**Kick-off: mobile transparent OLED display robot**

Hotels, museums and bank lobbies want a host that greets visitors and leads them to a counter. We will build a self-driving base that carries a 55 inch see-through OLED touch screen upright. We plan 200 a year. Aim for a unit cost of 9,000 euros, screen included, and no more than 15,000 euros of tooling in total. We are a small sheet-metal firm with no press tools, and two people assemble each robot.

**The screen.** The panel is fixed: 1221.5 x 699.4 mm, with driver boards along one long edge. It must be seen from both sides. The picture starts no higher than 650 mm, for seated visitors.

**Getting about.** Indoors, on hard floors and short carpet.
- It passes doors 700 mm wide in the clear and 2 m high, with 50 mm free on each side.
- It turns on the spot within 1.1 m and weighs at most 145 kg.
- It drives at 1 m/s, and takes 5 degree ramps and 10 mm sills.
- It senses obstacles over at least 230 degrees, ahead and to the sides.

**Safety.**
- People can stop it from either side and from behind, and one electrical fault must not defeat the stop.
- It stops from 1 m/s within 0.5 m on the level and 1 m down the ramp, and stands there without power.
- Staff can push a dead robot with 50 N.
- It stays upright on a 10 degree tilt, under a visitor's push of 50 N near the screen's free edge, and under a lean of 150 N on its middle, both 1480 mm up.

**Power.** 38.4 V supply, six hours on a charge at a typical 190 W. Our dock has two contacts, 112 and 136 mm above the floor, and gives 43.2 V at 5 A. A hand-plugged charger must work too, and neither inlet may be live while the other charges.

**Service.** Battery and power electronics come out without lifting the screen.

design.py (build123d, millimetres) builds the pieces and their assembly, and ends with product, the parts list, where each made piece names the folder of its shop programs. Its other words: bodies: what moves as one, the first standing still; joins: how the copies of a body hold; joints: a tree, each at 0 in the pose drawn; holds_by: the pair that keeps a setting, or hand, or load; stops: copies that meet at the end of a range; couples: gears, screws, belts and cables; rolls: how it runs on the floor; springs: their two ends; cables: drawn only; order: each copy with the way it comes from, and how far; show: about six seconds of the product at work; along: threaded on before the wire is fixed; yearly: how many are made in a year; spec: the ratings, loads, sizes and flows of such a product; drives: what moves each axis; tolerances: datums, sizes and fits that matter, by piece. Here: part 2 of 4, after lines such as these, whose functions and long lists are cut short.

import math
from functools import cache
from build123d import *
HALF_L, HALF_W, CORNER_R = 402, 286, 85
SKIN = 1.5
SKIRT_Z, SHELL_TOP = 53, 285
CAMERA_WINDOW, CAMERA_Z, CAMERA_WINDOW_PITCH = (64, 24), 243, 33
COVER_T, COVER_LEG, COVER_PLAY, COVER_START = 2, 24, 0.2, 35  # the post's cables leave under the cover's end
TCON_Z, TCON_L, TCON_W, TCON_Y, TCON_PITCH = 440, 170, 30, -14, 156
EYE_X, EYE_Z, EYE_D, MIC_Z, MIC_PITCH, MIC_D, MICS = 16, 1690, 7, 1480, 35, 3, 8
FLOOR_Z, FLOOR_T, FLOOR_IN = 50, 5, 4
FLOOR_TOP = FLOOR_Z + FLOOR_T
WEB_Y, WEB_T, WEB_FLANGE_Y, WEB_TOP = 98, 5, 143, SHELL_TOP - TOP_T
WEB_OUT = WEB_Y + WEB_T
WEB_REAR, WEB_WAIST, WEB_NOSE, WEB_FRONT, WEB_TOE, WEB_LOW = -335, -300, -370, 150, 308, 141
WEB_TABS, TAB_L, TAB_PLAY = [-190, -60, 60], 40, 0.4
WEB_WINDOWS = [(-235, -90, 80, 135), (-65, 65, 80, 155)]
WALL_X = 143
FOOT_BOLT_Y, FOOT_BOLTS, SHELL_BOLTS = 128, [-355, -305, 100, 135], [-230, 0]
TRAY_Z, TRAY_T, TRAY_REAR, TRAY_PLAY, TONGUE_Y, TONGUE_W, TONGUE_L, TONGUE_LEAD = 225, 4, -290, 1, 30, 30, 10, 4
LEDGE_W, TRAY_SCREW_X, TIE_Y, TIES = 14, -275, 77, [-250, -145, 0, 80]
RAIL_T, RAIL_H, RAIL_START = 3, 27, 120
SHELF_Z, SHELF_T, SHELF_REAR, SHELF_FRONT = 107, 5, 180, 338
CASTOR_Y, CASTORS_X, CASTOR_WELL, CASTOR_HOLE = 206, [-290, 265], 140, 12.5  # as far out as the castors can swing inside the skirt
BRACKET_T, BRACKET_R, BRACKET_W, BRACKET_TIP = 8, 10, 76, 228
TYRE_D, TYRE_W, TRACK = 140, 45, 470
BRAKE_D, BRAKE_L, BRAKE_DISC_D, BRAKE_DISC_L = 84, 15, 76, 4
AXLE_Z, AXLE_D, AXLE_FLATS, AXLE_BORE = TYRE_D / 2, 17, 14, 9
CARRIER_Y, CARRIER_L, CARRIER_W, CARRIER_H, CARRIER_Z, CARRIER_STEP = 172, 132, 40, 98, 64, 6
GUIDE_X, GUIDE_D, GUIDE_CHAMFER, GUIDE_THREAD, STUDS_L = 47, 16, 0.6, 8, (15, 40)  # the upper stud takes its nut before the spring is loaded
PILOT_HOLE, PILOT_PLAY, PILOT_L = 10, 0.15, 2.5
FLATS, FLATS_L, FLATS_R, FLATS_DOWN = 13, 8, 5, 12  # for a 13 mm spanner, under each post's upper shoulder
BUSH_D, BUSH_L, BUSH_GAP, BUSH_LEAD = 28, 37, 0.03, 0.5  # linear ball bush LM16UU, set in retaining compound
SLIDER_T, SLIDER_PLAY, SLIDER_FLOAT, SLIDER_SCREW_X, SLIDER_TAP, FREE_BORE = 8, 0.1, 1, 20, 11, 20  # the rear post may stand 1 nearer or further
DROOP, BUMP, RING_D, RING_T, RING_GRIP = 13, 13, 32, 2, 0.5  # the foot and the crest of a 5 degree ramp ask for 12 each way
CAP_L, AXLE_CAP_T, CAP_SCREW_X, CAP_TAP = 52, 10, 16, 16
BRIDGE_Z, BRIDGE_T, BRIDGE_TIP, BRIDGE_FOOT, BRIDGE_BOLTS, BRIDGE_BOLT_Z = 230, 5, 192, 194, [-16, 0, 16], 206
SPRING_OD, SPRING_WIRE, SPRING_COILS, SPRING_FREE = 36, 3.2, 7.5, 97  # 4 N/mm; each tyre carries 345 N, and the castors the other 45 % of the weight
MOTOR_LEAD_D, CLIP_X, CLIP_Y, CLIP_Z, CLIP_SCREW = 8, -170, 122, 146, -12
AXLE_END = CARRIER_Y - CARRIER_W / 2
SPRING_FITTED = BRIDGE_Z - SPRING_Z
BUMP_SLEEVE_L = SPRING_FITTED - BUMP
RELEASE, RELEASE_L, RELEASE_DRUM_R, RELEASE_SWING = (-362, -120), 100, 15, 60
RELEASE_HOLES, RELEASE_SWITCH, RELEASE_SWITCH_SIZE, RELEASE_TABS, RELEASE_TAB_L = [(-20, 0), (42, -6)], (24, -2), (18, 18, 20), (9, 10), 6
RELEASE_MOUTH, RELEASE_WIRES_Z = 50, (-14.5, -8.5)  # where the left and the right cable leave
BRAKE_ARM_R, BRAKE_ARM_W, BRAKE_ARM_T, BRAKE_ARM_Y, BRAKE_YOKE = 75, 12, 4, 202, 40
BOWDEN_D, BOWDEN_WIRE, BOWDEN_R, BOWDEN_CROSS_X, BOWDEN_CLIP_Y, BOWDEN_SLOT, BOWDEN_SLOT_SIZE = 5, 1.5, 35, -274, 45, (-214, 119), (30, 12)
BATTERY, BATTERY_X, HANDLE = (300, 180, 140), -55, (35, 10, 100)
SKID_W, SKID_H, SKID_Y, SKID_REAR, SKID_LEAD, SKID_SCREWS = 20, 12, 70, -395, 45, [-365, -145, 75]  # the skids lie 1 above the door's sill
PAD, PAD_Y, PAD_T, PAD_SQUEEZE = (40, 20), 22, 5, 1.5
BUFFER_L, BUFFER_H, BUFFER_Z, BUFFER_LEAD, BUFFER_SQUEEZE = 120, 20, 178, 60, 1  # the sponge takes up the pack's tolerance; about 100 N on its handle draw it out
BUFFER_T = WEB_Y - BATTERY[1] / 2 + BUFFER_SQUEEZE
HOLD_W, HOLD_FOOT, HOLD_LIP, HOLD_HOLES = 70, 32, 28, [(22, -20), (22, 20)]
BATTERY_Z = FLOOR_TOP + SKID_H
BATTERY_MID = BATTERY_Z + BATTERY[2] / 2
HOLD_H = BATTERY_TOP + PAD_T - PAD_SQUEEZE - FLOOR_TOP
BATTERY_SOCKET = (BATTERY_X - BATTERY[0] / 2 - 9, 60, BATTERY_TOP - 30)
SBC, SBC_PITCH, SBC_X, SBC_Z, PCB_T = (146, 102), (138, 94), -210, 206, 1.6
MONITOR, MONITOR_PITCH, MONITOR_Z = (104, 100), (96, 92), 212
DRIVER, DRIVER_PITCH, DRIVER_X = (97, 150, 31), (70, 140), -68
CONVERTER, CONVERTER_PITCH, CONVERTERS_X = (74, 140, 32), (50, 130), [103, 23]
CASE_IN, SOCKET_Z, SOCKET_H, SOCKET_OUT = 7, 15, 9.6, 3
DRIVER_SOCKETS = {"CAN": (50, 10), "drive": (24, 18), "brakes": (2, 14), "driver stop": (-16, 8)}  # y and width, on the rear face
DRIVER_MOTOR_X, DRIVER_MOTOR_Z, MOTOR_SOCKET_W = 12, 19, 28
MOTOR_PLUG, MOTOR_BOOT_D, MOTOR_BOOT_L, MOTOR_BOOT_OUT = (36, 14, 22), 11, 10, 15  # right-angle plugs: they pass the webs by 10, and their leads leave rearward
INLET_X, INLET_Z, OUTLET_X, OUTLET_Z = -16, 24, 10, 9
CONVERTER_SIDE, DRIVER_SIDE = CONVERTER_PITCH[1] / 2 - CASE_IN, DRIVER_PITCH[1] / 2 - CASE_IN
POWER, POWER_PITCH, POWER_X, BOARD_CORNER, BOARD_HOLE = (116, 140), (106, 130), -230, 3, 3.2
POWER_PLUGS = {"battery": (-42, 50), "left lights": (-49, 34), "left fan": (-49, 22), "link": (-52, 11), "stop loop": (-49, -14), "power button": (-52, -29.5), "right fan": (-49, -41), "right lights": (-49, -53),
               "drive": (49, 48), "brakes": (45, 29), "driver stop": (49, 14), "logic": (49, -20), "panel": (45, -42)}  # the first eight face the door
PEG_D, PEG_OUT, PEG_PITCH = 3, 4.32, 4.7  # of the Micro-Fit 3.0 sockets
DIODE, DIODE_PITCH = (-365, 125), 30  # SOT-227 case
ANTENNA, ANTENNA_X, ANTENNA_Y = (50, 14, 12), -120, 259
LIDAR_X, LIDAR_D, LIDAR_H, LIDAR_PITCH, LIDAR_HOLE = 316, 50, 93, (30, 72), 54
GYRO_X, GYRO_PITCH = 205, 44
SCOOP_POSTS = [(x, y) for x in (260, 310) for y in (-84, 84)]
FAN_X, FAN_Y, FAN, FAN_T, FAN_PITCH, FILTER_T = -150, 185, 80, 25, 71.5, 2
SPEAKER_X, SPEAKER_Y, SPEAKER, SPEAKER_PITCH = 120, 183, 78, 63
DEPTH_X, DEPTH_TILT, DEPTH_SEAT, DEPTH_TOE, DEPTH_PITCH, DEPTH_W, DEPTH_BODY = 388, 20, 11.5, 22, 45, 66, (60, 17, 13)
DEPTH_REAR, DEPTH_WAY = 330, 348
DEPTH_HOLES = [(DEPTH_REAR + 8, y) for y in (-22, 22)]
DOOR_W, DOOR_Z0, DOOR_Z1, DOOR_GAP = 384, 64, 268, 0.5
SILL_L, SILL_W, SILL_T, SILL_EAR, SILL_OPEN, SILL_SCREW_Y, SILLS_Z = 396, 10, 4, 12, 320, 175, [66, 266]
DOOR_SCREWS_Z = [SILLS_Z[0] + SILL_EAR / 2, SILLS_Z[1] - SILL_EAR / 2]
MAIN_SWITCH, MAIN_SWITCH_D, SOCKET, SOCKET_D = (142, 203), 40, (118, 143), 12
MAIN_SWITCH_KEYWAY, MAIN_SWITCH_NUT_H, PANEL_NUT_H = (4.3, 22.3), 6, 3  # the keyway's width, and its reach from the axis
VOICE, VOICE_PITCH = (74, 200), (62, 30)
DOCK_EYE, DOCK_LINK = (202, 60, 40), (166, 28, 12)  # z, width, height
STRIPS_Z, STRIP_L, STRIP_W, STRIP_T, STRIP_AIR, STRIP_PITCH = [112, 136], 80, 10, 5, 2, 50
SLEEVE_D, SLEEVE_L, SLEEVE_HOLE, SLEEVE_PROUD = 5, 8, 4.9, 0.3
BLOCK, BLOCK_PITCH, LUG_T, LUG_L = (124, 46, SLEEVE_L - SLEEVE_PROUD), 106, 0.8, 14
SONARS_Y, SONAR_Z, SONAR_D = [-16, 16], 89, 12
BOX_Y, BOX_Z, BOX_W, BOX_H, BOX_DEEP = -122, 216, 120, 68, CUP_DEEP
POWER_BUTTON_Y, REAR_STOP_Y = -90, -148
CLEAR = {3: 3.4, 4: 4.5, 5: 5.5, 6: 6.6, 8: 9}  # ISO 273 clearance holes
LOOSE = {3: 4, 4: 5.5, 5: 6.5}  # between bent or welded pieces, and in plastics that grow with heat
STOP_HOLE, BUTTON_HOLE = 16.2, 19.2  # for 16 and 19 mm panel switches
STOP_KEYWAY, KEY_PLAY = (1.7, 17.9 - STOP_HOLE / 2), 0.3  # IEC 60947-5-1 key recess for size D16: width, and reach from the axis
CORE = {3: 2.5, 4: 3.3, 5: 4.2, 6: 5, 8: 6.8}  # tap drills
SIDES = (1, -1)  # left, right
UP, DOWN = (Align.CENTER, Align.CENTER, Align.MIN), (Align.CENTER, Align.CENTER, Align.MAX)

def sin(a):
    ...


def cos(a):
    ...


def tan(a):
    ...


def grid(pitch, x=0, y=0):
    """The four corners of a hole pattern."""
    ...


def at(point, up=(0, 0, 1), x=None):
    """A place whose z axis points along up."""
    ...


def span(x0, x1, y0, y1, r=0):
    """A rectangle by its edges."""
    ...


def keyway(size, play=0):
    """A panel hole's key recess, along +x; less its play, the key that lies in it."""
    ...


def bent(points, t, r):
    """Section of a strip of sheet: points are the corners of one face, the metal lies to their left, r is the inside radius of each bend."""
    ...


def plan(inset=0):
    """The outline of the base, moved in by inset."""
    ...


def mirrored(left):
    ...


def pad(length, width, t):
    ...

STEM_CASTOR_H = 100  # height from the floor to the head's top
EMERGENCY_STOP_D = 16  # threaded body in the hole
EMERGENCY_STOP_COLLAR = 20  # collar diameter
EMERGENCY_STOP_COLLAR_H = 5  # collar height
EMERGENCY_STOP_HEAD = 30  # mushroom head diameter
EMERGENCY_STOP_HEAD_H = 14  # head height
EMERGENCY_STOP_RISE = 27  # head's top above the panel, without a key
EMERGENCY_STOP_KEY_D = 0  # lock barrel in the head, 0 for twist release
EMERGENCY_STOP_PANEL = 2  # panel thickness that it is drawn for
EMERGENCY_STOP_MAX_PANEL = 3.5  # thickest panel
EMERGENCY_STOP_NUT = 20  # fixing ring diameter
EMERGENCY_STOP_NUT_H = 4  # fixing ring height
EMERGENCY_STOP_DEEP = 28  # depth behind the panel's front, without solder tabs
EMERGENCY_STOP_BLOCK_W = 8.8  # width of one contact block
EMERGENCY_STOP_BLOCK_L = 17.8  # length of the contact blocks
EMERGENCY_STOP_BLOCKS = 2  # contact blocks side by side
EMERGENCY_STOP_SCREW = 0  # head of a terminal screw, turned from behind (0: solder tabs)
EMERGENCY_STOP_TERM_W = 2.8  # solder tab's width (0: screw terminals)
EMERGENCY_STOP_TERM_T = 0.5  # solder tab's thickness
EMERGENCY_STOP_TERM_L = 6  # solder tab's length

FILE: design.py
def make_emergency_stop_head():
    with BuildPart() as head:
        with Locations((0, 0, EMERGENCY_STOP_RISE - EMERGENCY_STOP_HEAD_H / 2)):
            Cylinder(EMERGENCY_STOP_HEAD / 2, EMERGENCY_STOP_HEAD_H)
        fillet(head.edges().group_by(Axis.Z)[-1], 0.5 * EMERGENCY_STOP_HEAD_H)
        fillet(head.edges().group_by(Axis.Z)[0], 1.5)
        with Locations((0, 0, EMERGENCY_STOP_COLLAR_H - 0.8)):
            Cylinder(0.41 * EMERGENCY_STOP_D, EMERGENCY_STOP_RISE - EMERGENCY_STOP_COLLAR_H - 2, align=(Align.CENTER, Align.CENTER, Align.MIN))
        if EMERGENCY_STOP_KEY_D:
            with Locations((0, 0, EMERGENCY_STOP_RISE - 1)):
                Cylinder(EMERGENCY_STOP_KEY_D / 2, 5, align=(Align.CENTER, Align.CENTER, Align.MIN))
            with Locations((0, 0, EMERGENCY_STOP_RISE + 4)):
                Box(2, 0.55 * EMERGENCY_STOP_KEY_D, 6, mode=Mode.SUBTRACT)  # keyway
        else:
            with BuildSketch(Plane.XY.offset(EMERGENCY_STOP_RISE)):  # arrows that show the way to turn
                for a in (0, 120, 240):
                    SlotArc(CenterArc((0, 0), 0.19 * EMERGENCY_STOP_HEAD, a, 60), 0.035 * EMERGENCY_STOP_HEAD)
                    with Locations(Location((0.19 * EMERGENCY_STOP_HEAD * math.cos(math.radians(a)), 0.19 * EMERGENCY_STOP_HEAD * math.sin(math.radians(a)), 0), (0, 0, a + 30))):
                        RegularPolygon(0.07 * EMERGENCY_STOP_HEAD, 3)
            extrude(amount=-0.7, mode=Mode.SUBTRACT)
    return head.part


def make_emergency_stop_nut():
    with BuildPart() as nut:
        with Locations((0, 0, -EMERGENCY_STOP_PANEL - EMERGENCY_STOP_NUT_H / 2)):
            Cylinder(EMERGENCY_STOP_NUT / 2, EMERGENCY_STOP_NUT_H)
            with PolarLocations(EMERGENCY_STOP_NUT / 2, 12):
                Cylinder(0.05 * EMERGENCY_STOP_NUT, EMERGENCY_STOP_NUT_H, mode=Mode.SUBTRACT)
            Cylinder(EMERGENCY_STOP_D / 2, EMERGENCY_STOP_NUT_H, mode=Mode.SUBTRACT)
    return nut.part


def make_emergency_stop_contacts():
    top = -EMERGENCY_STOP_MAX_PANEL - EMERGENCY_STOP_NUT_H - 2
    with BuildPart() as contacts:
        with Locations((0, 0, top - 3)):
            Box(EMERGENCY_STOP_COLLAR, EMERGENCY_STOP_COLLAR, 6)  # coupling on the body's end
        fillet(contacts.edges().filter_by(Axis.Z), 2)
        with Locations((0, 0, (top - 6 - EMERGENCY_STOP_DEEP) / 2)):
            with GridLocations(EMERGENCY_STOP_BLOCK_W, 0, EMERGENCY_STOP_BLOCKS, 1):
                Box(EMERGENCY_STOP_BLOCK_W - 0.3, EMERGENCY_STOP_BLOCK_L, EMERGENCY_STOP_DEEP + top - 6)
        if EMERGENCY_STOP_SCREW:
            with GridLocations(EMERGENCY_STOP_BLOCK_W, EMERGENCY_STOP_BLOCK_L, EMERGENCY_STOP_BLOCKS, 2):
                with Locations((0, 0, 8 - EMERGENCY_STOP_DEEP)):
                    Box(4.5, 12, 4.5, mode=Mode.SUBTRACT)  # the wire goes in at the block's end
            with GridLocations(EMERGENCY_STOP_BLOCK_W, EMERGENCY_STOP_BLOCK_L - 10, EMERGENCY_STOP_BLOCKS, 2):
                with Locations((0, 0, -EMERGENCY_STOP_DEEP)):
                    Cylinder(EMERGENCY_STOP_SCREW / 2 + 0.5, 6, mode=Mode.SUBTRACT)
                with Locations((0, 0, 2.2 - EMERGENCY_STOP_DEEP)):
                    Cylinder(EMERGENCY_STOP_SCREW / 2, 2.4)  # terminal screw, sunk
                with Locations((0, 0, 1 - EMERGENCY_STOP_DEEP)):
                    Box(EMERGENCY_STOP_SCREW, 1, 1.6, mode=Mode.SUBTRACT)
        else:
            with Locations((0, 0, -EMERGENCY_STOP_DEEP - EMERGENCY_STOP_TERM_L / 2)):
                with GridLocations(EMERGENCY_STOP_BLOCK_W, EMERGENCY_STOP_BLOCK_L - 1.6 * EMERGENCY_STOP_TERM_W, EMERGENCY_STOP_BLOCKS, 2):
                    Box(EMERGENCY_STOP_TERM_W, EMERGENCY_STOP_TERM_T, EMERGENCY_STOP_TERM_L)
    return contacts.part


# ---------------------------------------------------------------- power button, as sold

PANEL_PUSH_BUTTON_BARREL = 19  # barrel thread, major diameter
PANEL_PUSH_BUTTON_HEAD = 22  # head diameter
PANEL_PUSH_BUTTON_HEAD_H = 2  # head height
PANEL_PUSH_BUTTON_BUTTON = 14.5  # button diameter
PANEL_PUSH_BUTTON_RAISE = 0.3  # how far the button stands above the head
PANEL_PUSH_BUTTON_TRAVEL = 2.5  # button travel
PANEL_PUSH_BUTTON_THREAD_L = 16  # threaded length behind the panel's front
PANEL_PUSH_BUTTON_DEPTH = 30  # depth behind the panel's front, without the tabs
PANEL_PUSH_BUTTON_TABS = [[-4.75, 0], [0, 0], [4.75, 0], [0, -4.75], [0, 4.75]]  # tabs' places, x and y
PANEL_PUSH_BUTTON_TAB_L = 7  # tab length
PANEL_PUSH_BUTTON_NUT = 22  # nut across flats
PANEL_PUSH_BUTTON_PANEL = 2  # panel thickness for which the nut is drawn
PANEL_PUSH_BUTTON_RING = [16.9]  # diameter of the light ring, on lit sizes


def make_panel_push_button_body():
    with BuildPart() as body:
        with Locations((0, 0, PANEL_PUSH_BUTTON_HEAD_H / 2)):
            Cylinder(PANEL_PUSH_BUTTON_HEAD / 2, PANEL_PUSH_BUTTON_HEAD_H)
        chamfer(body.edges().sort_by(Axis.Z)[-1], 0.8)
        with Locations((0, 0, -PANEL_PUSH_BUTTON_THREAD_L / 2)):
            Cylinder(PANEL_PUSH_BUTTON_BARREL / 2, PANEL_PUSH_BUTTON_THREAD_L)
        with Locations((0, 0, -PANEL_PUSH_BUTTON_DEPTH / 2)):
            Cylinder(PANEL_PUSH_BUTTON_BARREL / 2 - 1, PANEL_PUSH_BUTTON_DEPTH)  # plastic switch block
        with Locations(*[(x, y, -PANEL_PUSH_BUTTON_DEPTH - PANEL_PUSH_BUTTON_TAB_L / 2) for x, y in PANEL_PUSH_BUTTON_TABS]):
            Box(0.5, 2.2 if PANEL_PUSH_BUTTON_BARREL < 14 else 2.8, PANEL_PUSH_BUTTON_TAB_L)
        with Locations(*[Location((x, y, -PANEL_PUSH_BUTTON_DEPTH - PANEL_PUSH_BUTTON_TAB_L + 2), (0, 90, 0)) for x, y in PANEL_PUSH_BUTTON_TABS]):
            Cylinder(0.6, 1, mode=Mode.SUBTRACT)
        for ring in PANEL_PUSH_BUTTON_RING:  # light ring round the button
            with Locations((0, 0, PANEL_PUSH_BUTTON_HEAD_H)):
                Cylinder(ring / 2, 0.5, mode=Mode.SUBTRACT)
        with Locations((0, 0, PANEL_PUSH_BUTTON_HEAD_H - 2.6 - PANEL_PUSH_BUTTON_TRAVEL)):
            Cylinder(PANEL_PUSH_BUTTON_BUTTON / 2 + 0.1, 9, align=(Align.CENTER, Align.CENTER, Align.MIN), mode=Mode.SUBTRACT)
    return body.part


def make_panel_push_button_button():
    with BuildPart() as button:
        with Locations((0, 0, PANEL_PUSH_BUTTON_HEAD_H - 2.5)):
            Cylinder(PANEL_PUSH_BUTTON_BUTTON / 2, 2.5 + PANEL_PUSH_BUTTON_RAISE, align=(Align.CENTER, Align.CENTER, Align.MIN))
        fillet(button.edges().sort_by(Axis.Z)[-1], 0.25)
    return button.part


def make_panel_push_button_nut():
    with BuildPart() as nut:
        with BuildSketch(Plane.XY.offset(-PANEL_PUSH_BUTTON_PANEL)):
            RegularPolygon(PANEL_PUSH_BUTTON_NUT / 2, 6, major_radius=False)
            Circle(PANEL_PUSH_BUTTON_BARREL / 2 + 0.04, mode=Mode.SUBTRACT)
        extrude(amount=-3)
    return nut.part


# ---------------------------------------------------------------- P-clip, as sold

P_CLIP_NYLON_W = 10  # width of the band
P_CLIP_NYLON_T = 1.2  # thickness of the band
P_CLIP_NYLON_GAP = 0.2  # between its two legs
P_CLIP_NYLON_BEND = 1  # inner radius of the upper leg's bend
P_CLIP_NYLON_HOLE = 4.4  # screw hole
P_CLIP_NYLON_HX = 10.5  # from the cable's axis to the screw
P_CLIP_NYLON_END = 15.5  # from the cable's axis to the legs' end


def make_p_clip_nylon_band():
    r, b = BOWDEN_D / 2 + P_CLIP_NYLON_T / 2, P_CLIP_NYLON_BEND + P_CLIP_NYLON_T / 2  # to the middle of the band: the loop, the upper leg's bend
    zl, zu = r + P_CLIP_NYLON_T / 2, 1.5 * P_CLIP_NYLON_T + P_CLIP_NYLON_GAP
    fall = math.degrees(math.asin((zl - zu - b) / (r + b)))
    xb = (r + b) * cos(fall)
    with BuildPart() as clip:
        with BuildLine(Plane.XZ) as path:
            Line((P_CLIP_NYLON_END, P_CLIP_NYLON_T / 2), (0, P_CLIP_NYLON_T / 2))
            CenterArc((0, zl), r, -90, -270 - fall)
            CenterArc((xb, zu + b), b, 180 - fall, 90 + fall)
            Line((xb, zu), (P_CLIP_NYLON_END, zu))
        with BuildSketch(Plane(origin=(P_CLIP_NYLON_END, 0, P_CLIP_NYLON_T / 2), x_dir=(0, 1, 0), z_dir=(-1, 0, 0))):
            Rectangle(P_CLIP_NYLON_W, P_CLIP_NYLON_T)
        sweep(path=path.line)
        with Locations((P_CLIP_NYLON_HX, 0)):
            Hole(P_CLIP_NYLON_HOLE / 2)
        fillet(clip.edges().filter_by(Axis.Z).group_by(Axis.X)[-1], 0.4 * P_CLIP_NYLON_W)  # the legs' rounded ends
    return clip.part


# ---------------------------------------------------------------- frame

CASTORS = [(x, s * CASTOR_Y) for x in CASTORS_X for s in SIDES]
GUIDES = [(k * GUIDE_X, s * CARRIER_Y) for s in SIDES for k in (-1, 1)]
FRONT_GUIDES = GUIDES[1::2]
RELEASE_SCREWS = [(RELEASE[0] + x, RELEASE[1] + y) for x, y in RELEASE_HOLES]
BOWDEN_CLIP_HOLES = [(BOWDEN_CROSS_X + P_CLIP_NYLON_HX, s * BOWDEN_CLIP_Y) for s in SIDES]
HOLDS = [Location((BATTERY_X + k * (BATTERY[0] / 2 + PAD_T - PAD_SQUEEZE), 0, FLOOR_TOP), (0, 0, 90 - 90 * k)) for k in (1, -1)]
HOLD_SCREWS = [(hold * Pos(x, y)).position for hold in HOLDS for x, y in HOLD_HOLES]
SKID_HOLES = [(x, s * SKID_Y) for s in SIDES for x in SKID_SCREWS]
DIODE_HOLES = [(DIODE[0] + k * DIODE_PITCH / 2, DIODE[1]) for k in (-1, 1)]
FAN_HOLES = [h for s in SIDES for h in grid((FAN_PITCH, FAN_PITCH), FAN_X, s * FAN_Y)]
SPEAKER_HOLES = [h for s in SIDES for h in grid((SPEAKER_PITCH, SPEAKER_PITCH), SPEAKER_X, s * SPEAKER_Y)]


def make_floor_plate():
    with BuildPart() as p:
        with BuildSketch():
            add(plan(FLOOR_IN))
            with Locations(*CASTORS):
                Circle(CASTOR_WELL / 2, mode=Mode.SUBTRACT)
            for s in SIDES:
                add(span(-TYRE_D / 2 - 6, TYRE_D / 2 + 6, s * (TRACK - TYRE_W - 12) / 2, s * (TRACK + TYRE_W + 12) / 2, 6), mode=Mode.SUBTRACT)
                add(span(-BRAKE_D / 2 - 4, BRAKE_D / 2 + 4, s * (CARRIER_Y + CARRIER_W / 2 - 2), s * TRACK / 2, 6), mode=Mode.SUBTRACT)
                add(span(-CAP_L / 2 - 4, CAP_L / 2 + 4, s * (CLIP_Y - 8), s * TRACK / 2, 5), mode=Mode.SUBTRACT)
                with Locations((BOWDEN_SLOT[0], s * BOWDEN_SLOT[1])):
                    SlotOverall(*BOWDEN_SLOT_SIZE, mode=Mode.SUBTRACT)
                with Locations(*[(x, s * (WEB_Y + WEB_T / 2)) for x in WEB_TABS]):
                    Rectangle(TAB_L + TAB_PLAY, WEB_T + TAB_PLAY, mode=Mode.SUBTRACT)
                for x, y in ((FAN_X, FAN_Y), (SPEAKER_X, SPEAKER_Y)):  # grilles
                    for k, length in enumerate((44, 64, 70, 64, 44)):
                        with Locations((x, s * y + (k - 2) * 13)):
                            SlotOverall(length, 7, mode=Mode.SUBTRACT)
            with Locations(RELEASE), Locations(RELEASE_SWITCH):
                RectangleRounded(RELEASE_SWITCH_SIZE[0] + 2, RELEASE_SWITCH_SIZE[1] + 2, 2, mode=Mode.SUBTRACT)
        extrude(amount=FLOOR_T)
        with Locations(*GUIDES):
            Hole(PILOT_HOLE / 2)
        with Locations(*SKID_HOLES):
            Hole(LOOSE[4] / 2)
        with Locations(*[(v.X, v.Y) for v in HOLD_SCREWS]):
            Hole(5 / 2)
        with Locations(*FAN_HOLES, *DIODE_HOLES, *RELEASE_SCREWS, *BOWDEN_CLIP_HOLES):
            Hole(4 / 2)
        with Locations(*SPEAKER_HOLES):
            Hole(3 / 2)
    return p.part


def make_left_web():
    """One of the frame's two beams, with a flange along its top."""
    with BuildPart() as p:
        with BuildSketch(Plane.YZ):
            add(bent([(WEB_FLANGE_Y, WEB_TOP), (WEB_Y, WEB_TOP), (WEB_Y, FLOOR_Z)], WEB_T, WEB_T))
        extrude(amount=HALF_L, both=True)
        with BuildSketch(Plane.XZ):
            Polygon((WEB_REAR, FLOOR_TOP), (WEB_TOE, FLOOR_TOP), (WEB_TOE, WEB_LOW), (WEB_FRONT, WEB_LOW), (WEB_FRONT, WEB_TOP), (WEB_NOSE, WEB_TOP),
                    (WEB_NOSE, WEB_TOP - 19), (WEB_WAIST, WEB_TOP - 46), (WEB_WAIST, WEB_LOW + 34), (WEB_REAR, WEB_LOW + 9), align=None)
            add([span(x - TAB_L / 2, x + TAB_L / 2, FLOOR_Z + 1, FLOOR_TOP) for x in WEB_TABS])
            add([span(*window, 15) for window in WEB_WINDOWS], mode=Mode.SUBTRACT)
        extrude(amount=HALF_W, both=True, mode=Mode.INTERSECT)
        with Locations(*[(x, FOOT_BOLT_Y, WEB_TOP) for x in FOOT_BOLTS + SHELL_BOLTS]):
            Hole(5 / 2, WEB_T + 1)
        for d, holes in ((5, [(x, BRIDGE_BOLT_Z) for x in BRIDGE_BOLTS]), (3, grid(SBC_PITCH, SBC_X, SBC_Z)), (4, [(CLIP_X - CLIP_SCREW, CLIP_Z)])):
            with Locations(*[at((x, WEB_OUT, z), (0, 1, 0)) for x, z in holes]):
                Hole(d / 2, WEB_T + 1)
    return p.part


def make_right_web():
    return mirrored(make_left_web())


def make_cross_wall():
    with BuildPart() as p:
        with BuildSketch():
            add(span(-WEB_Y, WEB_Y, FLOOR_TOP, WEB_TOP))
            add(span(-65, 65, FLOOR_TOP + 20, WEB_LOW, 15), mode=Mode.SUBTRACT)
            with Locations(*[(s * TONGUE_Y, TRAY_Z - TRAY_T / 2) for s in SIDES]):
                Rectangle(TONGUE_W + TRAY_PLAY, TRAY_T + 2 * TRAY_PLAY, mode=Mode.SUBTRACT)
        extrude(amount=WEB_T)
        with Locations(*grid(MONITOR_PITCH, 0, MONITOR_Z)):
            Hole(3 / 2)
    return p.part


LEDGES = [(TRAY_SCREW_X, s * (WEB_Y - LEDGE_W / 2)) for s in SIDES]


def make_tray_ledge():
    """A runner under the tray's whole length; its origin is at the tray's screw."""
    with BuildPart() as p:
        with BuildSketch():
            add(span(TRAY_REAR - TRAY_SCREW_X, WALL_X - TRAY_PLAY - TRAY_SCREW_X, -LEDGE_W / 2, LEDGE_W / 2))
        extrude(amount=-WEB_T)
        Hole(4 / 2)
    return p.part


def make_bumper_rail():
    """Stands on the floor plate's edge, and takes a knock on the skirt's thin lip."""
    with BuildPart() as p:
        with BuildSketch():
            add(plan(FLOOR_IN))
            add(plan(FLOOR_IN + RAIL_T), mode=Mode.SUBTRACT)
            add(span(RAIL_START, HALF_L, -HALF_W, HALF_W), mode=Mode.INTERSECT)
        extrude(amount=RAIL_H)
    return p.part


LIDAR_HOLES = grid(LIDAR_PITCH, LIDAR_X)
GYRO_HOLES = [(GYRO_X, s * GYRO_PITCH / 2) for s in SIDES]


def make_lidar_shelf():
    with BuildPart() as p:
        with BuildSketch():
            add(span(SHELF_REAR, SHELF_FRONT, -WEB_Y, WEB_Y, 3))
        extrude(amount=SHELF_T)
        with Locations(*LIDAR_HOLES, *GYRO_HOLES):
            Hole(3 / 2)
        with Locations(*SCOOP_POSTS):
            Hole(4 / 2)
    return p.part


def make_castor_bracket():
    """Its origin is on the castor's head; the leg is welded to a web."""
    root = WEB_OUT - CASTOR_Y
    with BuildPart() as p:
        with BuildSketch(Plane.YZ):
            add(bent([(root, WEB_LOW - STEM_CASTOR_H), (root, 0), (BRACKET_TIP - CASTOR_Y, 0)], BRACKET_T, BRACKET_R))
        extrude(amount=BRACKET_W / 2, both=True)
        fillet(p.edges().filter_by(Axis.Z).group_by(Axis.Y)[-1], 8)
        Hole(CASTOR_HOLE / 2)
    return p.part


def make_battery_clamp():
    """Its origin is at the foot of its upright; x points away from the battery, whose rounded edge slides in under the lip's pad."""
    with BuildPart() as p:
        with BuildSketch(Plane.XZ):
            add(bent([(-HOLD_LIP, HOLD_H), (0, HOLD_H), (0, 0), (HOLD_FOOT, 0)], 3, 3))
        extrude(amount=HOLD_W / 2, both=True)
        with Locations(*HOLD_HOLES):
            Hole(LOOSE[5] / 2, 4)
        with BuildSketch(Plane.YZ):  # for the battery's handle
            with Locations((0, BATTERY_MID - FLOOR_TOP)):
                RectangleRounded(HANDLE[1] + 6, HANDLE[2] + 6, 3)
        extrude(amount=3, mode=Mode.SUBTRACT)
    return p.part


def make_battery_pad():
    return pad(*PAD, PAD_T)


def make_battery_buffer():
    """Centres the battery; its longer face (+y) lies on a web, and its slanted ends lead the battery in."""
    with BuildPart() as p:
        with BuildSketch():
            Trapezoid(BUFFER_L + BUFFER_T * tan(BUFFER_LEAD), BUFFER_T, 90 - BUFFER_LEAD, rotation=180)
        extrude(amount=BUFFER_H / 2, both=True)
    return p.part


SKID_FRONT = BATTERY_X + BATTERY[0] / 2


def make_battery_skid():
    """The battery slides on it from the door to its place."""
    with BuildPart() as p:
        with BuildSketch(Plane.XZ):
            Polygon((SKID_REAR, 0), (SKID_FRONT, 0), (SKID_FRONT, SKID_H), (SKID_REAR + SKID_H * tan(SKID_LEAD), SKID_H), align=None)
        extrude(amount=SKID_W / 2, both=True)
        with Locations(*[(x, 0) for x in SKID_SCREWS]):
            Hole(4 / 2)
    return p.part


DRIVER_HOLES = grid(DRIVER_PITCH, DRIVER_X)
CONVERTER_HOLES = [h for x in CONVERTERS_X for h in grid(CONVERTER_PITCH, x)]
POWER_SCREWS = grid(POWER_PITCH) + [(k * POWER_PITCH[0] / 2, 0) for k in (-1, 1)]
POWER_HOLES = [(POWER_X + x, y) for x, y in POWER_SCREWS]


def make_electronics_tray():
    """A drawer on the ledges: its tongues lie in the cross wall, and two screws at the rear hold it. Its top is z = 0."""
    front, half = WALL_X - TRAY_PLAY, WEB_Y - TRAY_PLAY
    with BuildPart() as p:
        with BuildSketch() as s:
            add(span(TRAY_REAR, front, -half, half, 4))
            with Locations(*[(front, k * TONGUE_Y) for k in SIDES]):
                Rectangle(2 * TONGUE_L, TONGUE_W)
            chamfer(s.vertices().group_by(Axis.X)[-1], TONGUE_LEAD)
            for x, pitch in ((POWER_X, POWER_PITCH), (DRIVER_X, DRIVER_PITCH), *[(x, CONVERTER_PITCH) for x in CONVERTERS_X]):  # air reaches each unit from below
                with Locations((x, 0)):
                    RectangleRounded(pitch[0] - 14, pitch[1] - 24, 10, mode=Mode.SUBTRACT)
        extrude(amount=-TRAY_T)
        with Locations(*DRIVER_HOLES, *CONVERTER_HOLES):
            Hole(4 / 2)
        with Locations(*POWER_HOLES):
            Hole(3 / 2)
        with Locations(*LEDGES, *[(x, s * TIE_Y) for x in TIES for s in SIDES]):  # its own screws, and push-in cable ties
            Hole(5 / 2)
    return p.part


DEPTH_TOP = (DEPTH_X - (SHELL_TOP + SKIN - CAMERA_Z) * tan(DEPTH_TILT), SHELL_TOP + SKIN)
DEPTH_CAMERAS = [at((DEPTH_X - DEPTH_SEAT * sin(DEPTH_TILT), 0, CAMERA_Z + k * DEPTH_SEAT * cos(DEPTH_TILT)), (cos(DEPTH_TILT), 0, k * sin(DEPTH_TILT)), (0, 1, 0)) for k in (1, -1)]
DEPTH_SCREWS = [camera * at((k * DEPTH_PITCH / 2, 0, -SKIN), (0, 0, -1)) for camera in DEPTH_CAMERAS for k in (-1, 1)]


def make_camera_bracket():
    """Hangs through the top plate; the upper camera looks up and the lower one down, away from each other."""
    toe = (DEPTH_X - DEPTH_TOE * sin(DEPTH_TILT), CAMERA_Z - DEPTH_TOE * cos(DEPTH_TILT))
    with BuildPart() as p:
        with BuildSketch(Plane.XZ):
            add(bent([toe, (DEPTH_X, CAMERA_Z), DEPTH_TOP, (DEPTH_REAR, DEPTH_TOP[1])], SKIN, SKIN))
        extrude(amount=DEPTH_W / 2, both=True)
        with Locations(*DEPTH_SCREWS):
            Hole(CLEAR[3] / 2, 2 * SKIN)
        with Locations(*[(x, y, SHELL_TOP) for x, y in DEPTH_HOLES]):
            Hole(LOOSE[3] / 2, 2 * SKIN)
    return p.part

# ---------------------------------------------------------------- suspension

AXLE_SLOT, AXLE_SLOT_W = AXLE_Z + AXLE_FLATS / 2 - CARRIER_Z, AXLE_D + 0.2


def make_wheel_carrier():
    """Two ball bushes guide it on the front post; the rear post passes freely. The motor's axle lies in the slot in its underside."""
    with BuildPart() as p:
        Box(CARRIER_L, CARRIER_W, CARRIER_H, align=UP)
        Box(AXLE_SLOT_W, CARRIER_W, AXLE_SLOT, align=UP, mode=Mode.SUBTRACT)
        with Locations(*[(k * (CAP_L + CARRIER_L) / 2, 0) for k in (-1, 1)]):  # the ends stay above the floor plate as the wheel drops
            Box(CARRIER_L, CARRIER_W, CARRIER_STEP, align=UP, mode=Mode.SUBTRACT)
        for z, up in ((CARRIER_STEP, -1), (CARRIER_H, 1)):
            with Locations(at((GUIDE_X, 0, z), (0, 0, up))):
                CounterSinkHole((BUSH_D + BUSH_GAP) / 2, BUSH_D / 2 + BUSH_LEAD, counter_sink_angle=90)
        with Locations((-GUIDE_X, 0)):
            Hole(FREE_BORE / 2)
        with Locations(*[(k * CAP_SCREW_X, 0) for k in (-1, 1)]):
            Hole(6 / 2, CAP_TAP)
            Hole(CORE[6] / 2, CAP_TAP + 4)
        with Locations(*[(k * SLIDER_SCREW_X, 0, CARRIER_H) for k in (-1, 1)]):
            Hole(5 / 2, SLIDER_TAP)
            Hole(CORE[5] / 2, SLIDER_TAP + 3)
    return p.part


def make_carrier_slider():
    """Lies on the carrier, round its upper bush, and seats both springs. Its slot runs on the rear post, and only keeps the wheel from steering."""
    with BuildPart() as p:
        with BuildSketch():
            Rectangle(CARRIER_L, CARRIER_W)
            with Locations((GUIDE_X, 0)):
                Circle((BUSH_D + SLIDER_PLAY) / 2, mode=Mode.SUBTRACT)
            with Locations((-GUIDE_X, 0)):
                SlotCenterToCenter(2 * SLIDER_FLOAT, GUIDE_D + SLIDER_PLAY, mode=Mode.SUBTRACT)
        extrude(amount=SLIDER_T)
        with Locations(*[(k * SLIDER_SCREW_X, 0) for k in (-1, 1)]):
            Hole(CLEAR[5] / 2)
    return p.part


def make_axle_cap():
    """Clamps the motor's axle by its flats in the carrier's slot."""
    with BuildPart() as p:
        with BuildSketch():
            RectangleRounded(CAP_L, CARRIER_W, 3)
        extrude(amount=AXLE_CAP_T)
        with Locations(*[(k * CAP_SCREW_X, 0) for k in (-1, 1)]):
            Hole(CLEAR[6] / 2)
    return p.part


GUIDE_L = BRIDGE_Z - FLOOR_TOP


def make_guide_post():
    """Its shoulders lie on floor plate and bridge, and its pilots in their reamed holes."""
    with BuildPart() as p:
        Cylinder(GUIDE_D / 2, GUIDE_L, align=UP)
        chamfer(p.edges().filter_by(GeomType.CIRCLE), GUIDE_CHAMFER)
        for end, length in zip((at((0, 0, 0), (0, 0, -1)), Pos(0, 0, GUIDE_L)), STUDS_L):
            with Locations(end):
                Cylinder((PILOT_HOLE - PILOT_PLAY) / 2, PILOT_L, align=UP)
                chamfer(p.edges(Select.LAST).filter_by(GeomType.CIRCLE).sort_by_distance((0, 0, GUIDE_L / 2))[-1], GUIDE_CHAMFER)
                Cylinder(GUIDE_THREAD / 2, length, align=UP)
        ends = p.edges().filter_by(GeomType.CIRCLE).group_by(Axis.Z)
        chamfer(ends[0] + ends[-1], GUIDE_CHAMFER)
        with BuildSketch(Plane.XZ):  # above the bushes' travel
            with Locations(*[(k * (FLATS / 2 + FLATS_R), GUIDE_L - FLATS_DOWN) for k in (-1, 1)]):
                SlotCenterToCenter(FLATS_L, 2 * FLATS_R, rotation=90)
        extrude(amount=GUIDE_D, both=True, mode=Mode.SUBTRACT)
    return p.part


def ring(outside, bore, length):
    with BuildPart() as p:
        with BuildSketch():
            Circle(outside / 2)
            Circle(bore / 2, mode=Mode.SUBTRACT)
        extrude(amount=length)
    return p.part


def make_stop_ring():
    return ring(RING_D, GUIDE_D - RING_GRIP, RING_T)


def make_bump_sleeve():
    """Lies under the bridge, inside the spring, which it centres."""
    return ring(BUSH_D, GUIDE_D - RING_GRIP, BUMP_SLEEVE_L)


def make_wheel_spring():
    return ring(SPRING_OD, SPRING_OD - 2 * SPRING_WIRE, SPRING_FITTED)


def make_spring_bridge():
    """Drawn on the left side."""
    with BuildPart() as p:
        with BuildSketch(Plane.YZ):
            add(bent([(BRIDGE_TIP, BRIDGE_Z + BRIDGE_T), (WEB_OUT, BRIDGE_Z + BRIDGE_T), (WEB_OUT, BRIDGE_FOOT)], BRIDGE_T, BRIDGE_T))
        extrude(amount=CARRIER_L / 2, both=True)
        fillet(p.edges().filter_by(Axis.Z).group_by(Axis.Y)[-1], 10)
        with Locations(*[(k * GUIDE_X, CARRIER_Y, BRIDGE_Z) for k in (-1, 1)]):
            Hole(PILOT_HOLE / 2, BRIDGE_T + 1)
        with Locations(*[at((x, WEB_OUT, BRIDGE_BOLT_Z), (0, 1, 0)) for x in BRIDGE_BOLTS]):
            Hole(LOOSE[5] / 2, BRIDGE_T + 1)
    return p.part


def make_guide_bush():
    """As sold; the balls are not drawn."""
    with BuildPart() as p:
        Cylinder(BUSH_D / 2, BUSH_L, align=UP)
        chamfer(p.edges().filter_by(GeomType.CIRCLE), 0.5)
        with Locations((0, 0, 5.25), (0, 0, BUSH_L - 6.85)):  # grooves for retaining rings
            add(ring(BUSH_D + 2, BUSH_D - 1, 1.6), mode=Mode.SUBTRACT)
        with Locations((0, 0, 0), (0, 0, BUSH_L)):  # the end seals lie a little inside the sleeve
            Cylinder(11.6, 1.6, mode=Mode.SUBTRACT)
        Hole(GUIDE_D / 2 + 0.02)
    return p.part


# ---------------------------------------------------------------- hub motor, bought; z runs outward from the tyre's middle

RIM_R, YOKE_R, GAP_R, CORE_L, TEETH, POLES, HUB_WALL = 58, 53.5, 50, 24, 27, 30, 3
BEARING_D, BEARING_W, BEARING_INNER_D, BEARING_OUTER_BORE = 35, 10, 22.8, 23  # 6003
BEARING_Z = TYRE_W / 2 - HUB_WALL - BEARING_W
BRAKE_ARM_Z = BRAKE_ARM_Y - TRACK / 2


def make_hub_stator():
    """The hollow axle with its flats, and the laminated core."""
    tail = TRACK / 2 - AXLE_END
    with BuildPart() as p:
        with BuildSketch():
            Circle(GAP_R)
            Circle(30, mode=Mode.SUBTRACT)
            with PolarLocations(GAP_R - 6, TEETH):
                Rectangle(16, 4, mode=Mode.SUBTRACT)
        extrude(amount=CORE_L / 2, both=True)
        Cylinder(31, 6)
        Cylinder(BEARING_INNER_D / 2 - 1, 2 * BEARING_Z)
        with Locations((0, 0, -tail)):
            Cylinder(AXLE_D / 2, tail + BEARING_Z + BEARING_W, align=UP)
            with GridLocations(0, AXLE_FLATS + 4, 1, 2):
                Box(AXLE_D, 4, CARRIER_Y + CARRIER_W / 2 - AXLE_END, align=UP, mode=Mode.SUBTRACT)
            Cylinder(AXLE_BORE / 2, tail - 5, align=UP, mode=Mode.SUBTRACT)
    return p.part


def make_hub_winding():
    with BuildPart() as p:
        with Locations((0, 0, CORE_L / 2), (0, 0, -CORE_L / 2 - 5)):
            add(ring(2 * GAP_R - 5, 72, 5))
        with PolarLocations(GAP_R - 8, TEETH):
            Box(10, 3.6, CORE_L)
    return p.part


def make_hub_encoder():
    with BuildPart() as p:
        with Locations((0, 0, -3 - PCB_T)):
            add(ring(58, 26, PCB_T))
    return p.part


def hub_side(bore):
    """The half section of a side cover with its bearing boss."""
    z1 = TYRE_W / 2
    z0 = z1 - HUB_WALL
    return [(bore, z1), (RIM_R, z1), (RIM_R, z0), (BEARING_D / 2 + 3.5, z0), (BEARING_D / 2 + 3.5, BEARING_Z), (BEARING_D / 2, BEARING_Z), (BEARING_D / 2, z0), (15, z0), (15, z0 + 1), (bore, z0 + 1)]


def make_hub_rotor():
    """The steel yoke and the outer side."""
    with BuildPart() as p:
        with BuildSketch(Plane.XZ):
            Polygon(*hub_side(0)[::-1], align=None)
            add(span(YOKE_R, RIM_R, HUB_WALL - TYRE_W / 2, TYRE_W / 2))
        revolve(axis=Axis.Z)
    return p.part


def make_hub_cover():
    with BuildPart() as p:
        with BuildSketch(Plane.XZ):
            Polygon(*[(r, -z) for r, z in hub_side(AXLE_D / 2 + 0.5)], align=None)
        revolve(axis=Axis.Z)
    return p.part


def make_hub_brake_disc():
    """Turns with the cover."""
    with BuildPart() as p:
        with Locations((0, 0, -TYRE_W / 2 - BRAKE_DISC_L)):
            add(ring(BRAKE_DISC_D, AXLE_D + 1, BRAKE_DISC_L))
    return p.part


def make_hub_brake():
    """Keyed to the axle: springs press its armature on the disc, and its coil draws it off. Drawn released. Its yoke takes a Bowden cable from either side."""
    with BuildPart() as p:
        with Locations((0, 0, -TYRE_W / 2 - BRAKE_DISC_L - 0.2 - BRAKE_L)):
            add(ring(BRAKE_D, AXLE_D, BRAKE_L))
        with Locations((0, 0, BRAKE_ARM_Z - BRAKE_ARM_T / 2 - 0.1)):  # the release arm's ring turns here
            add(ring(BRAKE_D, BRAKE_DISC_D - 0.2, BRAKE_ARM_T + 0.2), mode=Mode.SUBTRACT)
        with BuildSketch(Plane.XY.offset(BRAKE_ARM_Z - 6)):
            Polygon((-15, 30), (15, 30), (BRAKE_YOKE, BRAKE_ARM_R - 5), (BRAKE_YOKE, BRAKE_ARM_R + 5), (-BRAKE_YOKE, BRAKE_ARM_R + 5), (-BRAKE_YOKE, BRAKE_ARM_R - 5), align=None)
        extrude(amount=3)
        with Locations(*[at((k * BRAKE_YOKE, BRAKE_ARM_R, BRAKE_ARM_Z), (k, 0, 0)) for k in (-1, 1)]):
            Box(10, 10, 10, align=DOWN)
            CounterBoreHole(BOWDEN_WIRE, BOWDEN_D / 2 + 0.1, 6, 10)
    return p.part


def make_hub_brake_arm():
    """Turned either way, its ring rides up three ball ramps and lifts the armature; the brake's springs turn it back. The ramps are left out."""
    with BuildPart() as p:
        with BuildSketch(Plane.XY.offset(BRAKE_ARM_Z)):
            Circle(BRAKE_D / 2)
            with Locations((0, BRAKE_ARM_R / 2)):
                SlotCenterToCenter(BRAKE_ARM_R, BRAKE_ARM_W, rotation=90)
            Circle(BRAKE_DISC_D / 2, mode=Mode.SUBTRACT)
        extrude(amount=BRAKE_ARM_T / 2, both=True)
    return p.part


def make_hub_magnets():
    with BuildPart() as p:
        with BuildSketch():
            Circle(YOKE_R)
            Circle(GAP_R + 0.6, mode=Mode.SUBTRACT)
            with PolarLocations(GAP_R + 1, POLES):
                Rectangle(3, 1, mode=Mode.SUBTRACT)
        extrude(amount=CORE_L / 2, both=True)
    return p.part


def make_tyre():
    with BuildPart() as p:
        Cylinder(TYRE_D / 2, TYRE_W)
        fillet(p.edges().filter_by(GeomType.CIRCLE), 8)
        Hole(RIM_R)
    return p.part


def make_bearing_inner_ring():
    return ring(BEARING_INNER_D, AXLE_D, BEARING_W)


def make_bearing_outer_ring():
    return ring(BEARING_D, BEARING_OUTER_BORE, BEARING_W)


# ---------------------------------------------------------------- brake release lever, bought; its origin is on its pivot, under the floor plate


def make_release_base():
    """With the pivot, the seats of both cables, and the switch, which stands up through the floor plate. The toggle inside is left out."""
    with BuildPart() as p:
        with BuildSketch():
            add(span(-26, RELEASE_MOUTH, -14, 24, 3))
        extrude(amount=-3)
        Cylinder(8, 5.9, align=DOWN)
        Cylinder(4, 19, align=DOWN)
        with Locations((0, 0, -19)):
            Cylinder(7, 1.9, align=UP)
        with Locations((RELEASE_MOUTH - 5, RELEASE_DRUM_R)):
            Box(10, 10, 19, align=DOWN)
        with Locations(*[at((RELEASE_MOUTH, RELEASE_DRUM_R, z), (1, 0, 0)) for z in RELEASE_WIRES_Z]):
            CounterBoreHole(BOWDEN_WIRE, BOWDEN_D / 2 + 0.1, 6, 10)
        with Locations(RELEASE_SWITCH):
            Box(*RELEASE_SWITCH_SIZE, align=UP)
            with Locations(*grid(RELEASE_TABS)):
                Box(2.8, 0.5, RELEASE_SWITCH_SIZE[2] + RELEASE_TAB_L, align=UP)
        with Locations(*RELEASE_HOLES):
            Hole(CLEAR[4] / 2)
    return p.part


def make_release_lever():
    """Lies across under the tail; pulled, it goes past centre and stands out behind the skirt."""
    with BuildPart() as p:
        with BuildSketch(Plane.XY.offset(-6)):
            Circle(RELEASE_DRUM_R - BOWDEN_WIRE / 2)
        extrude(amount=-11)
        with BuildSketch(Plane.XY.offset(sum(RELEASE_WIRES_Z) / 2)):  # the blade passes between the two wires
            with Locations((0, RELEASE_L / 2)):
                SlotCenterToCenter(RELEASE_L, 16, rotation=90)
        extrude(amount=2, both=True)
        with BuildSketch(Plane.XY.offset(sum(RELEASE_WIRES_Z) / 2)):  # grip
            with Locations((0, RELEASE_L - 25)):
                SlotCenterToCenter(50, 18, rotation=90)
        extrude(amount=5, both=True)
        Hole(4.1)
    return p.part


# ---------------------------------------------------------------- rear plate: local x is the robot's -y, local y its z, and z points out

VOICE_HOLES = grid(VOICE_PITCH, *VOICE)
BLOCK_Z = sum(STRIPS_Z) / 2
BLOCK_HOLES = [(s * BLOCK_PITCH / 2, BLOCK_Z) for s in SIDES]
DOOR_HOLES = [(s * SILL_SCREW_Y, z) for z in DOOR_SCREWS_Z for s in SIDES]
STRIP_HOLES = [(s * STRIP_PITCH / 2, z) for z in STRIPS_Z for s in SIDES]


def rear(y, z, depth=0):
    """A place on the rear plate's face, or so far behind it."""
    return at((depth - HALF_L, y, z), (-1, 0, 0), (0, -1, 0))


def make_rear_plate():
    with BuildPart() as p:
        with BuildSketch():
            add(span(-DOOR_W / 2, DOOR_W / 2, DOOR_Z0, DOOR_Z1, 5))
            with Locations((-BOX_Y, BOX_Z)):
                RectangleRounded(BOX_W - 1, BOX_H - 1, 2, mode=Mode.SUBTRACT)
            for z, w, h in (DOCK_EYE, DOCK_LINK):
                with Locations((0, z)):
                    RectangleRounded(w + 0.6, h + 0.6, 1, mode=Mode.SUBTRACT)
            with Locations(*[(0, z) for z in STRIPS_Z]):
                SlotOverall(STRIP_L + 2 * STRIP_AIR, STRIP_W + 2 * STRIP_AIR, mode=Mode.SUBTRACT)
            with Locations(*[(-VOICE[0] + (k - (n - 1) / 2) * 5, VOICE[1] + (row - 2) * 4.5) for row, n in enumerate((9, 10, 11, 10, 9)) for k in range(n)]):
                Circle(2.5 / 2, mode=Mode.SUBTRACT)
            for d, holes in ((MAIN_SWITCH_D + 0.4, [MAIN_SWITCH]), (SOCKET_D + 0.3, [SOCKET]), (SONAR_D + 0.3, [(y, SONAR_Z) for y in SONARS_Y]), (LOOSE[4], DOOR_HOLES), (CLEAR[4], BLOCK_HOLES), (CLEAR[3], VOICE_HOLES)):
                with Locations(*[(-y, z) for y, z in holes]):
                    Circle(d / 2, mode=Mode.SUBTRACT)
            with Locations((-MAIN_SWITCH[0], MAIN_SWITCH[1])):
                add(keyway(MAIN_SWITCH_KEYWAY), mode=Mode.SUBTRACT)
        extrude(amount=-SKIN)
    return p.part


def make_button_box():
    """The recess for the power and stop buttons; its floor's face is z = 0."""
    deep = BOX_DEEP - SKIN
    with BuildPart() as p:
        for plane, width, length in ((Plane.XZ, BOX_W, BOX_H), (Plane.YZ, BOX_H, BOX_W)):
            with BuildSketch(plane):
                add(bent([(width / 2, deep), (width / 2, 0), (-width / 2, 0), (-width / 2, deep)], SKIN, SKIN))
            extrude(amount=length / 2 - SKIN - 0.5, both=True)
        with Locations((BOX_Y - POWER_BUTTON_Y, 0)):
            Hole(BUTTON_HOLE / 2)
        with BuildSketch():
            with Locations((BOX_Y - REAR_STOP_Y, 0)):
                Circle(STOP_HOLE / 2)
                add(keyway(STOP_KEYWAY))
        extrude(amount=-SKIN, mode=Mode.SUBTRACT)
    return p.part


def make_contact_block():
    with BuildPart() as p:
        with BuildSketch():
            RectangleRounded(*BLOCK[:2], 3)
        extrude(amount=-BLOCK[2])
        with Locations(*[(y, z - BLOCK_Z) for y, z in BLOCK_HOLES]):
            Hole(4 / 2)
        with Locations(*[(y, z - BLOCK_Z) for y, z in STRIP_HOLES]):
            Hole(SLEEVE_HOLE / 2)
    return p.part


def make_charging_strip():
    with BuildPart() as p:
        with BuildSketch():
            SlotOverall(STRIP_L, STRIP_W)
        extrude(amount=STRIP_T)
        with Locations(*[(s * STRIP_PITCH / 2, 0) for s in SIDES]):
            Hole(3 / 2)
    return p.part


def make_power_board():
    with BuildPart() as p:
        with BuildSketch():
            RectangleRounded(*POWER, BOARD_CORNER)
        extrude(amount=PCB_T)
        with Locations(*POWER_SCREWS):
            Hole(BOARD_HOLE / 2)
        with Locations(POWER_PLUGS["stop loop"]), Locations(*[(-PEG_OUT, s * PEG_PITCH / 2) for s in SIDES]):
            Hole(PEG_D / 2)
        with Locations(POWER_PLUGS["driver stop"], POWER_PLUGS["logic"]), Locations((PEG_OUT, 0)):
            Hole(PEG_D / 2)
    return p.part


# ---------------------------------------------------------------- bought electrics; z = 0 is the face that they stand on


def make_battery():
    with BuildPart() as p:
        Box(*BATTERY, align=UP)
        fillet(p.edges().filter_by(Axis.Y), 5)
        with Locations(*[(BATTERY_SOCKET[0] + 5 - BATTERY_X, s * BATTERY_SOCKET[1], BATTERY_SOCKET[2] - BATTERY_Z) for s in SIDES]):  # power and charge sockets
            Box(10, 26, 18)
        with BuildSketch(Plane.XZ):  # bow handle
            with Locations((-BATTERY[0] / 2, BATTERY[2] / 2)):
                RectangleRounded(2 * HANDLE[0], HANDLE[2], 16)
                RectangleRounded(2 * HANDLE[0] - 16, HANDLE[2] - 16, 8, mode=Mode.SUBTRACT)
        extrude(amount=HANDLE[1] / 2, both=True)
    return p.part


def finned_case(size, pitch, sockets):
    """A sealed case with cooling fins and keyed sockets, on a base plate with four holes."""
    x, y, z = size
    with BuildPart() as p:
        with BuildSketch():
            RectangleRounded(x, y, 3)
        extrude(amount=3)
        Box(x, pitch[1] - 2 * CASE_IN, z, align=UP)
        with Locations((0, 0, z)):
            with GridLocations(0, 10, 1, int(pitch[1] // 10) - 2):
                Box(x, 6, 6, align=DOWN, mode=Mode.SUBTRACT)
        with Locations(*grid(pitch)):
            Hole(CLEAR[4] / 2)
        for point, out, width in sockets:
            with BuildSketch(Plane(point, x_dir=(-abs(out[1]), out[0], 0), z_dir=(*out, 0))):
                Trapezoid(width + 3, 12, 80)
                Trapezoid(width, SOCKET_H, 80, mode=Mode.SUBTRACT)
            extrude(amount=SOCKET_OUT)
    return p.part


def make_motor_driver():
    return finned_case(DRIVER, DRIVER_PITCH, [*[((-DRIVER[0] / 2, y, SOCKET_Z), (-1, 0), width) for y, width in DRIVER_SOCKETS.values()],
                                              *[((DRIVER_MOTOR_X, s * DRIVER_SIDE, DRIVER_MOTOR_Z), (0, s), MOTOR_SOCKET_W) for s in SIDES]])


def make_motor_plug():
    """Its nose is z = 0, and the lead leaves along x."""
    with BuildPart() as p:
        with Locations((0, 0, SOCKET_OUT)):
            Box(*MOTOR_PLUG, align=UP)
        fillet(p.edges().group_by(Axis.Z)[-1], 1)
        with BuildSketch():
            Trapezoid(MOTOR_SOCKET_W - 0.3, SOCKET_H - 0.2, 80)
        extrude(amount=SOCKET_OUT)
        with Locations(at((MOTOR_PLUG[0] / 2, 0, SOCKET_OUT + MOTOR_BOOT_OUT), (1, 0, 0))):
            Cylinder(MOTOR_BOOT_D / 2, MOTOR_BOOT_L, align=UP)
    return p.part


def converter(outlet_width):
    """All its sockets face the tray's sides; each voltage has a plug of its own width."""
    return finned_case(CONVERTER, CONVERTER_PITCH, [((INLET_X, -CONVERTER_SIDE, INLET_Z), (0, -1), 22), *[((OUTLET_X, s * CONVERTER_SIDE, OUTLET_Z), (0, s), outlet_width) for s in SIDES]])


def make_panel_converter():
    return converter(15)


def make_logic_converter():
    return converter(12)


def make_charge_diode():
    """Two separate diodes on an insulated base, which the floor plate cools."""
    with BuildPart() as p:
        with BuildSketch():
            RectangleRounded(DIODE_PITCH + 8, 25, 5)
        extrude(amount=2)
        Box(22, 25, 10, align=UP)
        with GridLocations(12, 14, 2, 2):  # terminals
            Cylinder(3.5, 12, align=UP)
        with GridLocations(DIODE_PITCH, 0, 2, 1):
            Hole(4.3 / 2)
    return p.part


def make_antenna():
    """Stands on the top plate, behind a plastic side trim."""
    with BuildPart() as p:
        Box(*ANTENNA, align=UP)
        fillet(p.edges().group_by(Axis.Z)[-1], 2)
    return p.part


def circuit_module(size, pitch, sink):
    """A bought board with a heat sink, a row of sockets along its +x edge and a header along its -x edge."""
    with BuildPart() as p:
        with BuildSketch():
            RectangleRounded(*size, 3)
        extrude(amount=PCB_T)
        with Locations((-6, 0, PCB_T)):
            Box(*sink, align=UP)
            with Locations((0, 0, 4)):
                with GridLocations(6, 0, int(sink[0] // 6) - 1, 1):
                    Box(3.5, sink[1], sink[2], align=UP, mode=Mode.SUBTRACT)
        with Locations(*[(size[0] / 2 - 9, y, PCB_T) for y in (-27, -9, 9, 27)]):
            Box(18, 15, 14, align=UP)
        with Locations((5 - size[0] / 2, 0, PCB_T)):
            Box(8, 66, 10, align=UP)
        with Locations(*grid(pitch)):
            Hole(BOARD_HOLE / 2)
    return p.part


def make_navigation_computer():
    return circuit_module(SBC, SBC_PITCH, (84, 72, 24))


def make_content_computer():
    return circuit_module(SBC, SBC_PITCH, (54, 54, 16))


def make_monitor_board():
    return circuit_module(MONITOR, MONITOR_PITCH, (36, 36, 12))


def make_timing_controller():
    with BuildPart() as p:
        Box(TCON_W, TCON_L, PCB_T, align=UP)
        with Locations((-3, 0, PCB_T)):
            Box(20, 40, 5, align=UP)
            with GridLocations(0, TCON_L - 36, 1, 2):
                Box(22, 8, 4, align=UP)
        with Locations(*[(10, k * TCON_PITCH / 2) for k in (-1, 1)]):
            Hole(BOARD_HOLE / 2)
    return p.part


def make_lidar():
    with BuildPart() as p:
        with BuildSketch():
            RectangleRounded(LIDAR_D + 2, LIDAR_PITCH[1] + 10, 4)
        extrude(amount=3)
        with BuildSketch():  # its electronics and socket lie behind the head
            add(span(-LIDAR_D / 2 - 12, 0, -22, 22, 3))
        extrude(amount=32)
        Cylinder(LIDAR_D / 2, LIDAR_H, align=UP)
        chamfer(p.edges().group_by(Axis.Z)[-1], 3)
        with Locations(*grid(LIDAR_PITCH)):
            Hole(CLEAR[3] / 2)
    return p.part


def make_gyroscope():
    with BuildPart() as p:
        Box(30, GYRO_PITCH + 10, 3, align=UP)
        Box(30, GYRO_PITCH - 12, 14, align=UP)
        with Locations(*[(0, s * GYRO_PITCH / 2) for s in SIDES]):
            Hole(CLEAR[3] / 2)
    return p.part


def make_depth_camera():
    with BuildPart() as p:
        with BuildSketch():
            RectangleRounded(*DEPTH_BODY[:2], 5)
        extrude(amount=DEPTH_BODY[2])
        with Locations(*[(x, 0, DEPTH_BODY[2]) for x in (-20, -4, 20)]):
            Hole(4, 1)
        with Locations(*[(k * DEPTH_PITCH / 2, 0) for k in (-1, 1)]):
            Hole(3 / 2, 6)
    return p.part


def make_face_camera():
    """Stuck behind the post's cover, its lens in the cover's hole."""
    with BuildPart() as p:
        Box(20, 60, 8, align=DOWN)
        Cylinder(EYE_D / 2 - 0.2, COVER_T, align=UP)
    return p.part


def make_microphone_array():
    with BuildPart() as p:
        Box(18, MICS * MIC_PITCH, 5, align=DOWN)
        with GridLocations(0, MIC_PITCH, 1, MICS):
            Hole(1, 2)
    return p.part


def make_speaker():
    with BuildPart() as p:
        with BuildSketch():
            RectangleRounded(SPEAKER, SPEAKER, 7)
        extrude(amount=5)
        with Locations((0, 0, 5)):
            Cone(36, 27, 19, align=UP)
        Cylinder(25, 38, align=UP)
        Cone(34, 10, 17, align=UP, mode=Mode.SUBTRACT)
        with Locations(*grid((SPEAKER_PITCH, SPEAKER_PITCH))):
            Hole(4 / 2)
    return p.part


def make_voice_speaker():
    with BuildPart() as p:
        with BuildSketch():
            RectangleRounded(VOICE_PITCH[0] + 8, VOICE_PITCH[1] + 8, 4)
        extrude(amount=-6)
        Cylinder(14, 20, align=DOWN)
        with BuildSketch():
            SlotOverall(56, 26)
        extrude(amount=-3, mode=Mode.SUBTRACT)
        with Locations(*grid(VOICE_PITCH)):
            Hole(3 / 2)
    return p.part


def make_dock_sensor():
    """Its two dark windows lie flush in the rear plate; y as on that plate."""
    with BuildPart() as p:
        with BuildSketch():
            add(span(-DOCK_EYE[1] / 2 - 5, DOCK_EYE[1] / 2 + 5, DOCK_LINK[0] - DOCK_LINK[2] / 2 - 5, DOCK_EYE[0] + DOCK_EYE[2] / 2 + 5, 2))
        extrude(amount=-16)
        with BuildSketch():
            for z, w, h in (DOCK_EYE, DOCK_LINK):
                with Locations((0, z)):
                    RectangleRounded(w, h, 1)
        extrude(amount=SKIN)
    return p.part


def make_fan():
    with BuildPart() as p:
        with BuildSketch():
            RectangleRounded(FAN, FAN, 4)
            Circle(FAN / 2 - 1.8, mode=Mode.SUBTRACT)
        extrude(amount=FAN_T)
        Cylinder(17.5, FAN_T - 1, align=UP)
        for a in (0, 90):
            Box(FAN - 2, 4, 3, rotation=(0, 0, a), align=UP)
        for k in range(7):
            with Locations(Rot(0, 0, k * 360 / 7) * Pos(26, 0, 14) * Rot(40, 0, 0)):
                Box(20, 22, 1.2)
        with Locations(*grid((FAN_PITCH, FAN_PITCH))):
            Hole(4.3 / 2)
    return p.part


def make_fan_filter():
    """Clings under the floor plate, and is peeled off to be washed."""
    with BuildPart() as p:
        with BuildSketch():
            RectangleRounded(FAN + 8, FAN + 8, 4)
            with GridLocations(19, 19, 4, 4):  # the mesh in these windows is left out
                Rectangle(17.5, 17.5, mode=Mode.SUBTRACT)
        extrude(amount=-FILTER_T)
    return p.part


def make_main_switch():
    with BuildPart() as p:
        Cylinder(MAIN_SWITCH_D / 2 + 6, 4, align=UP)
        Cylinder(MAIN_SWITCH_D / 2, 14, align=DOWN)
        Cylinder(MAIN_SWITCH_D / 2 - 2, 50, align=DOWN)
        Cylinder(4, 12, align=UP)
        extrude(keyway(MAIN_SWITCH_KEYWAY, KEY_PLAY), amount=0.1 - SKIN)  # takes the hand's torque into the plate
    return p.part
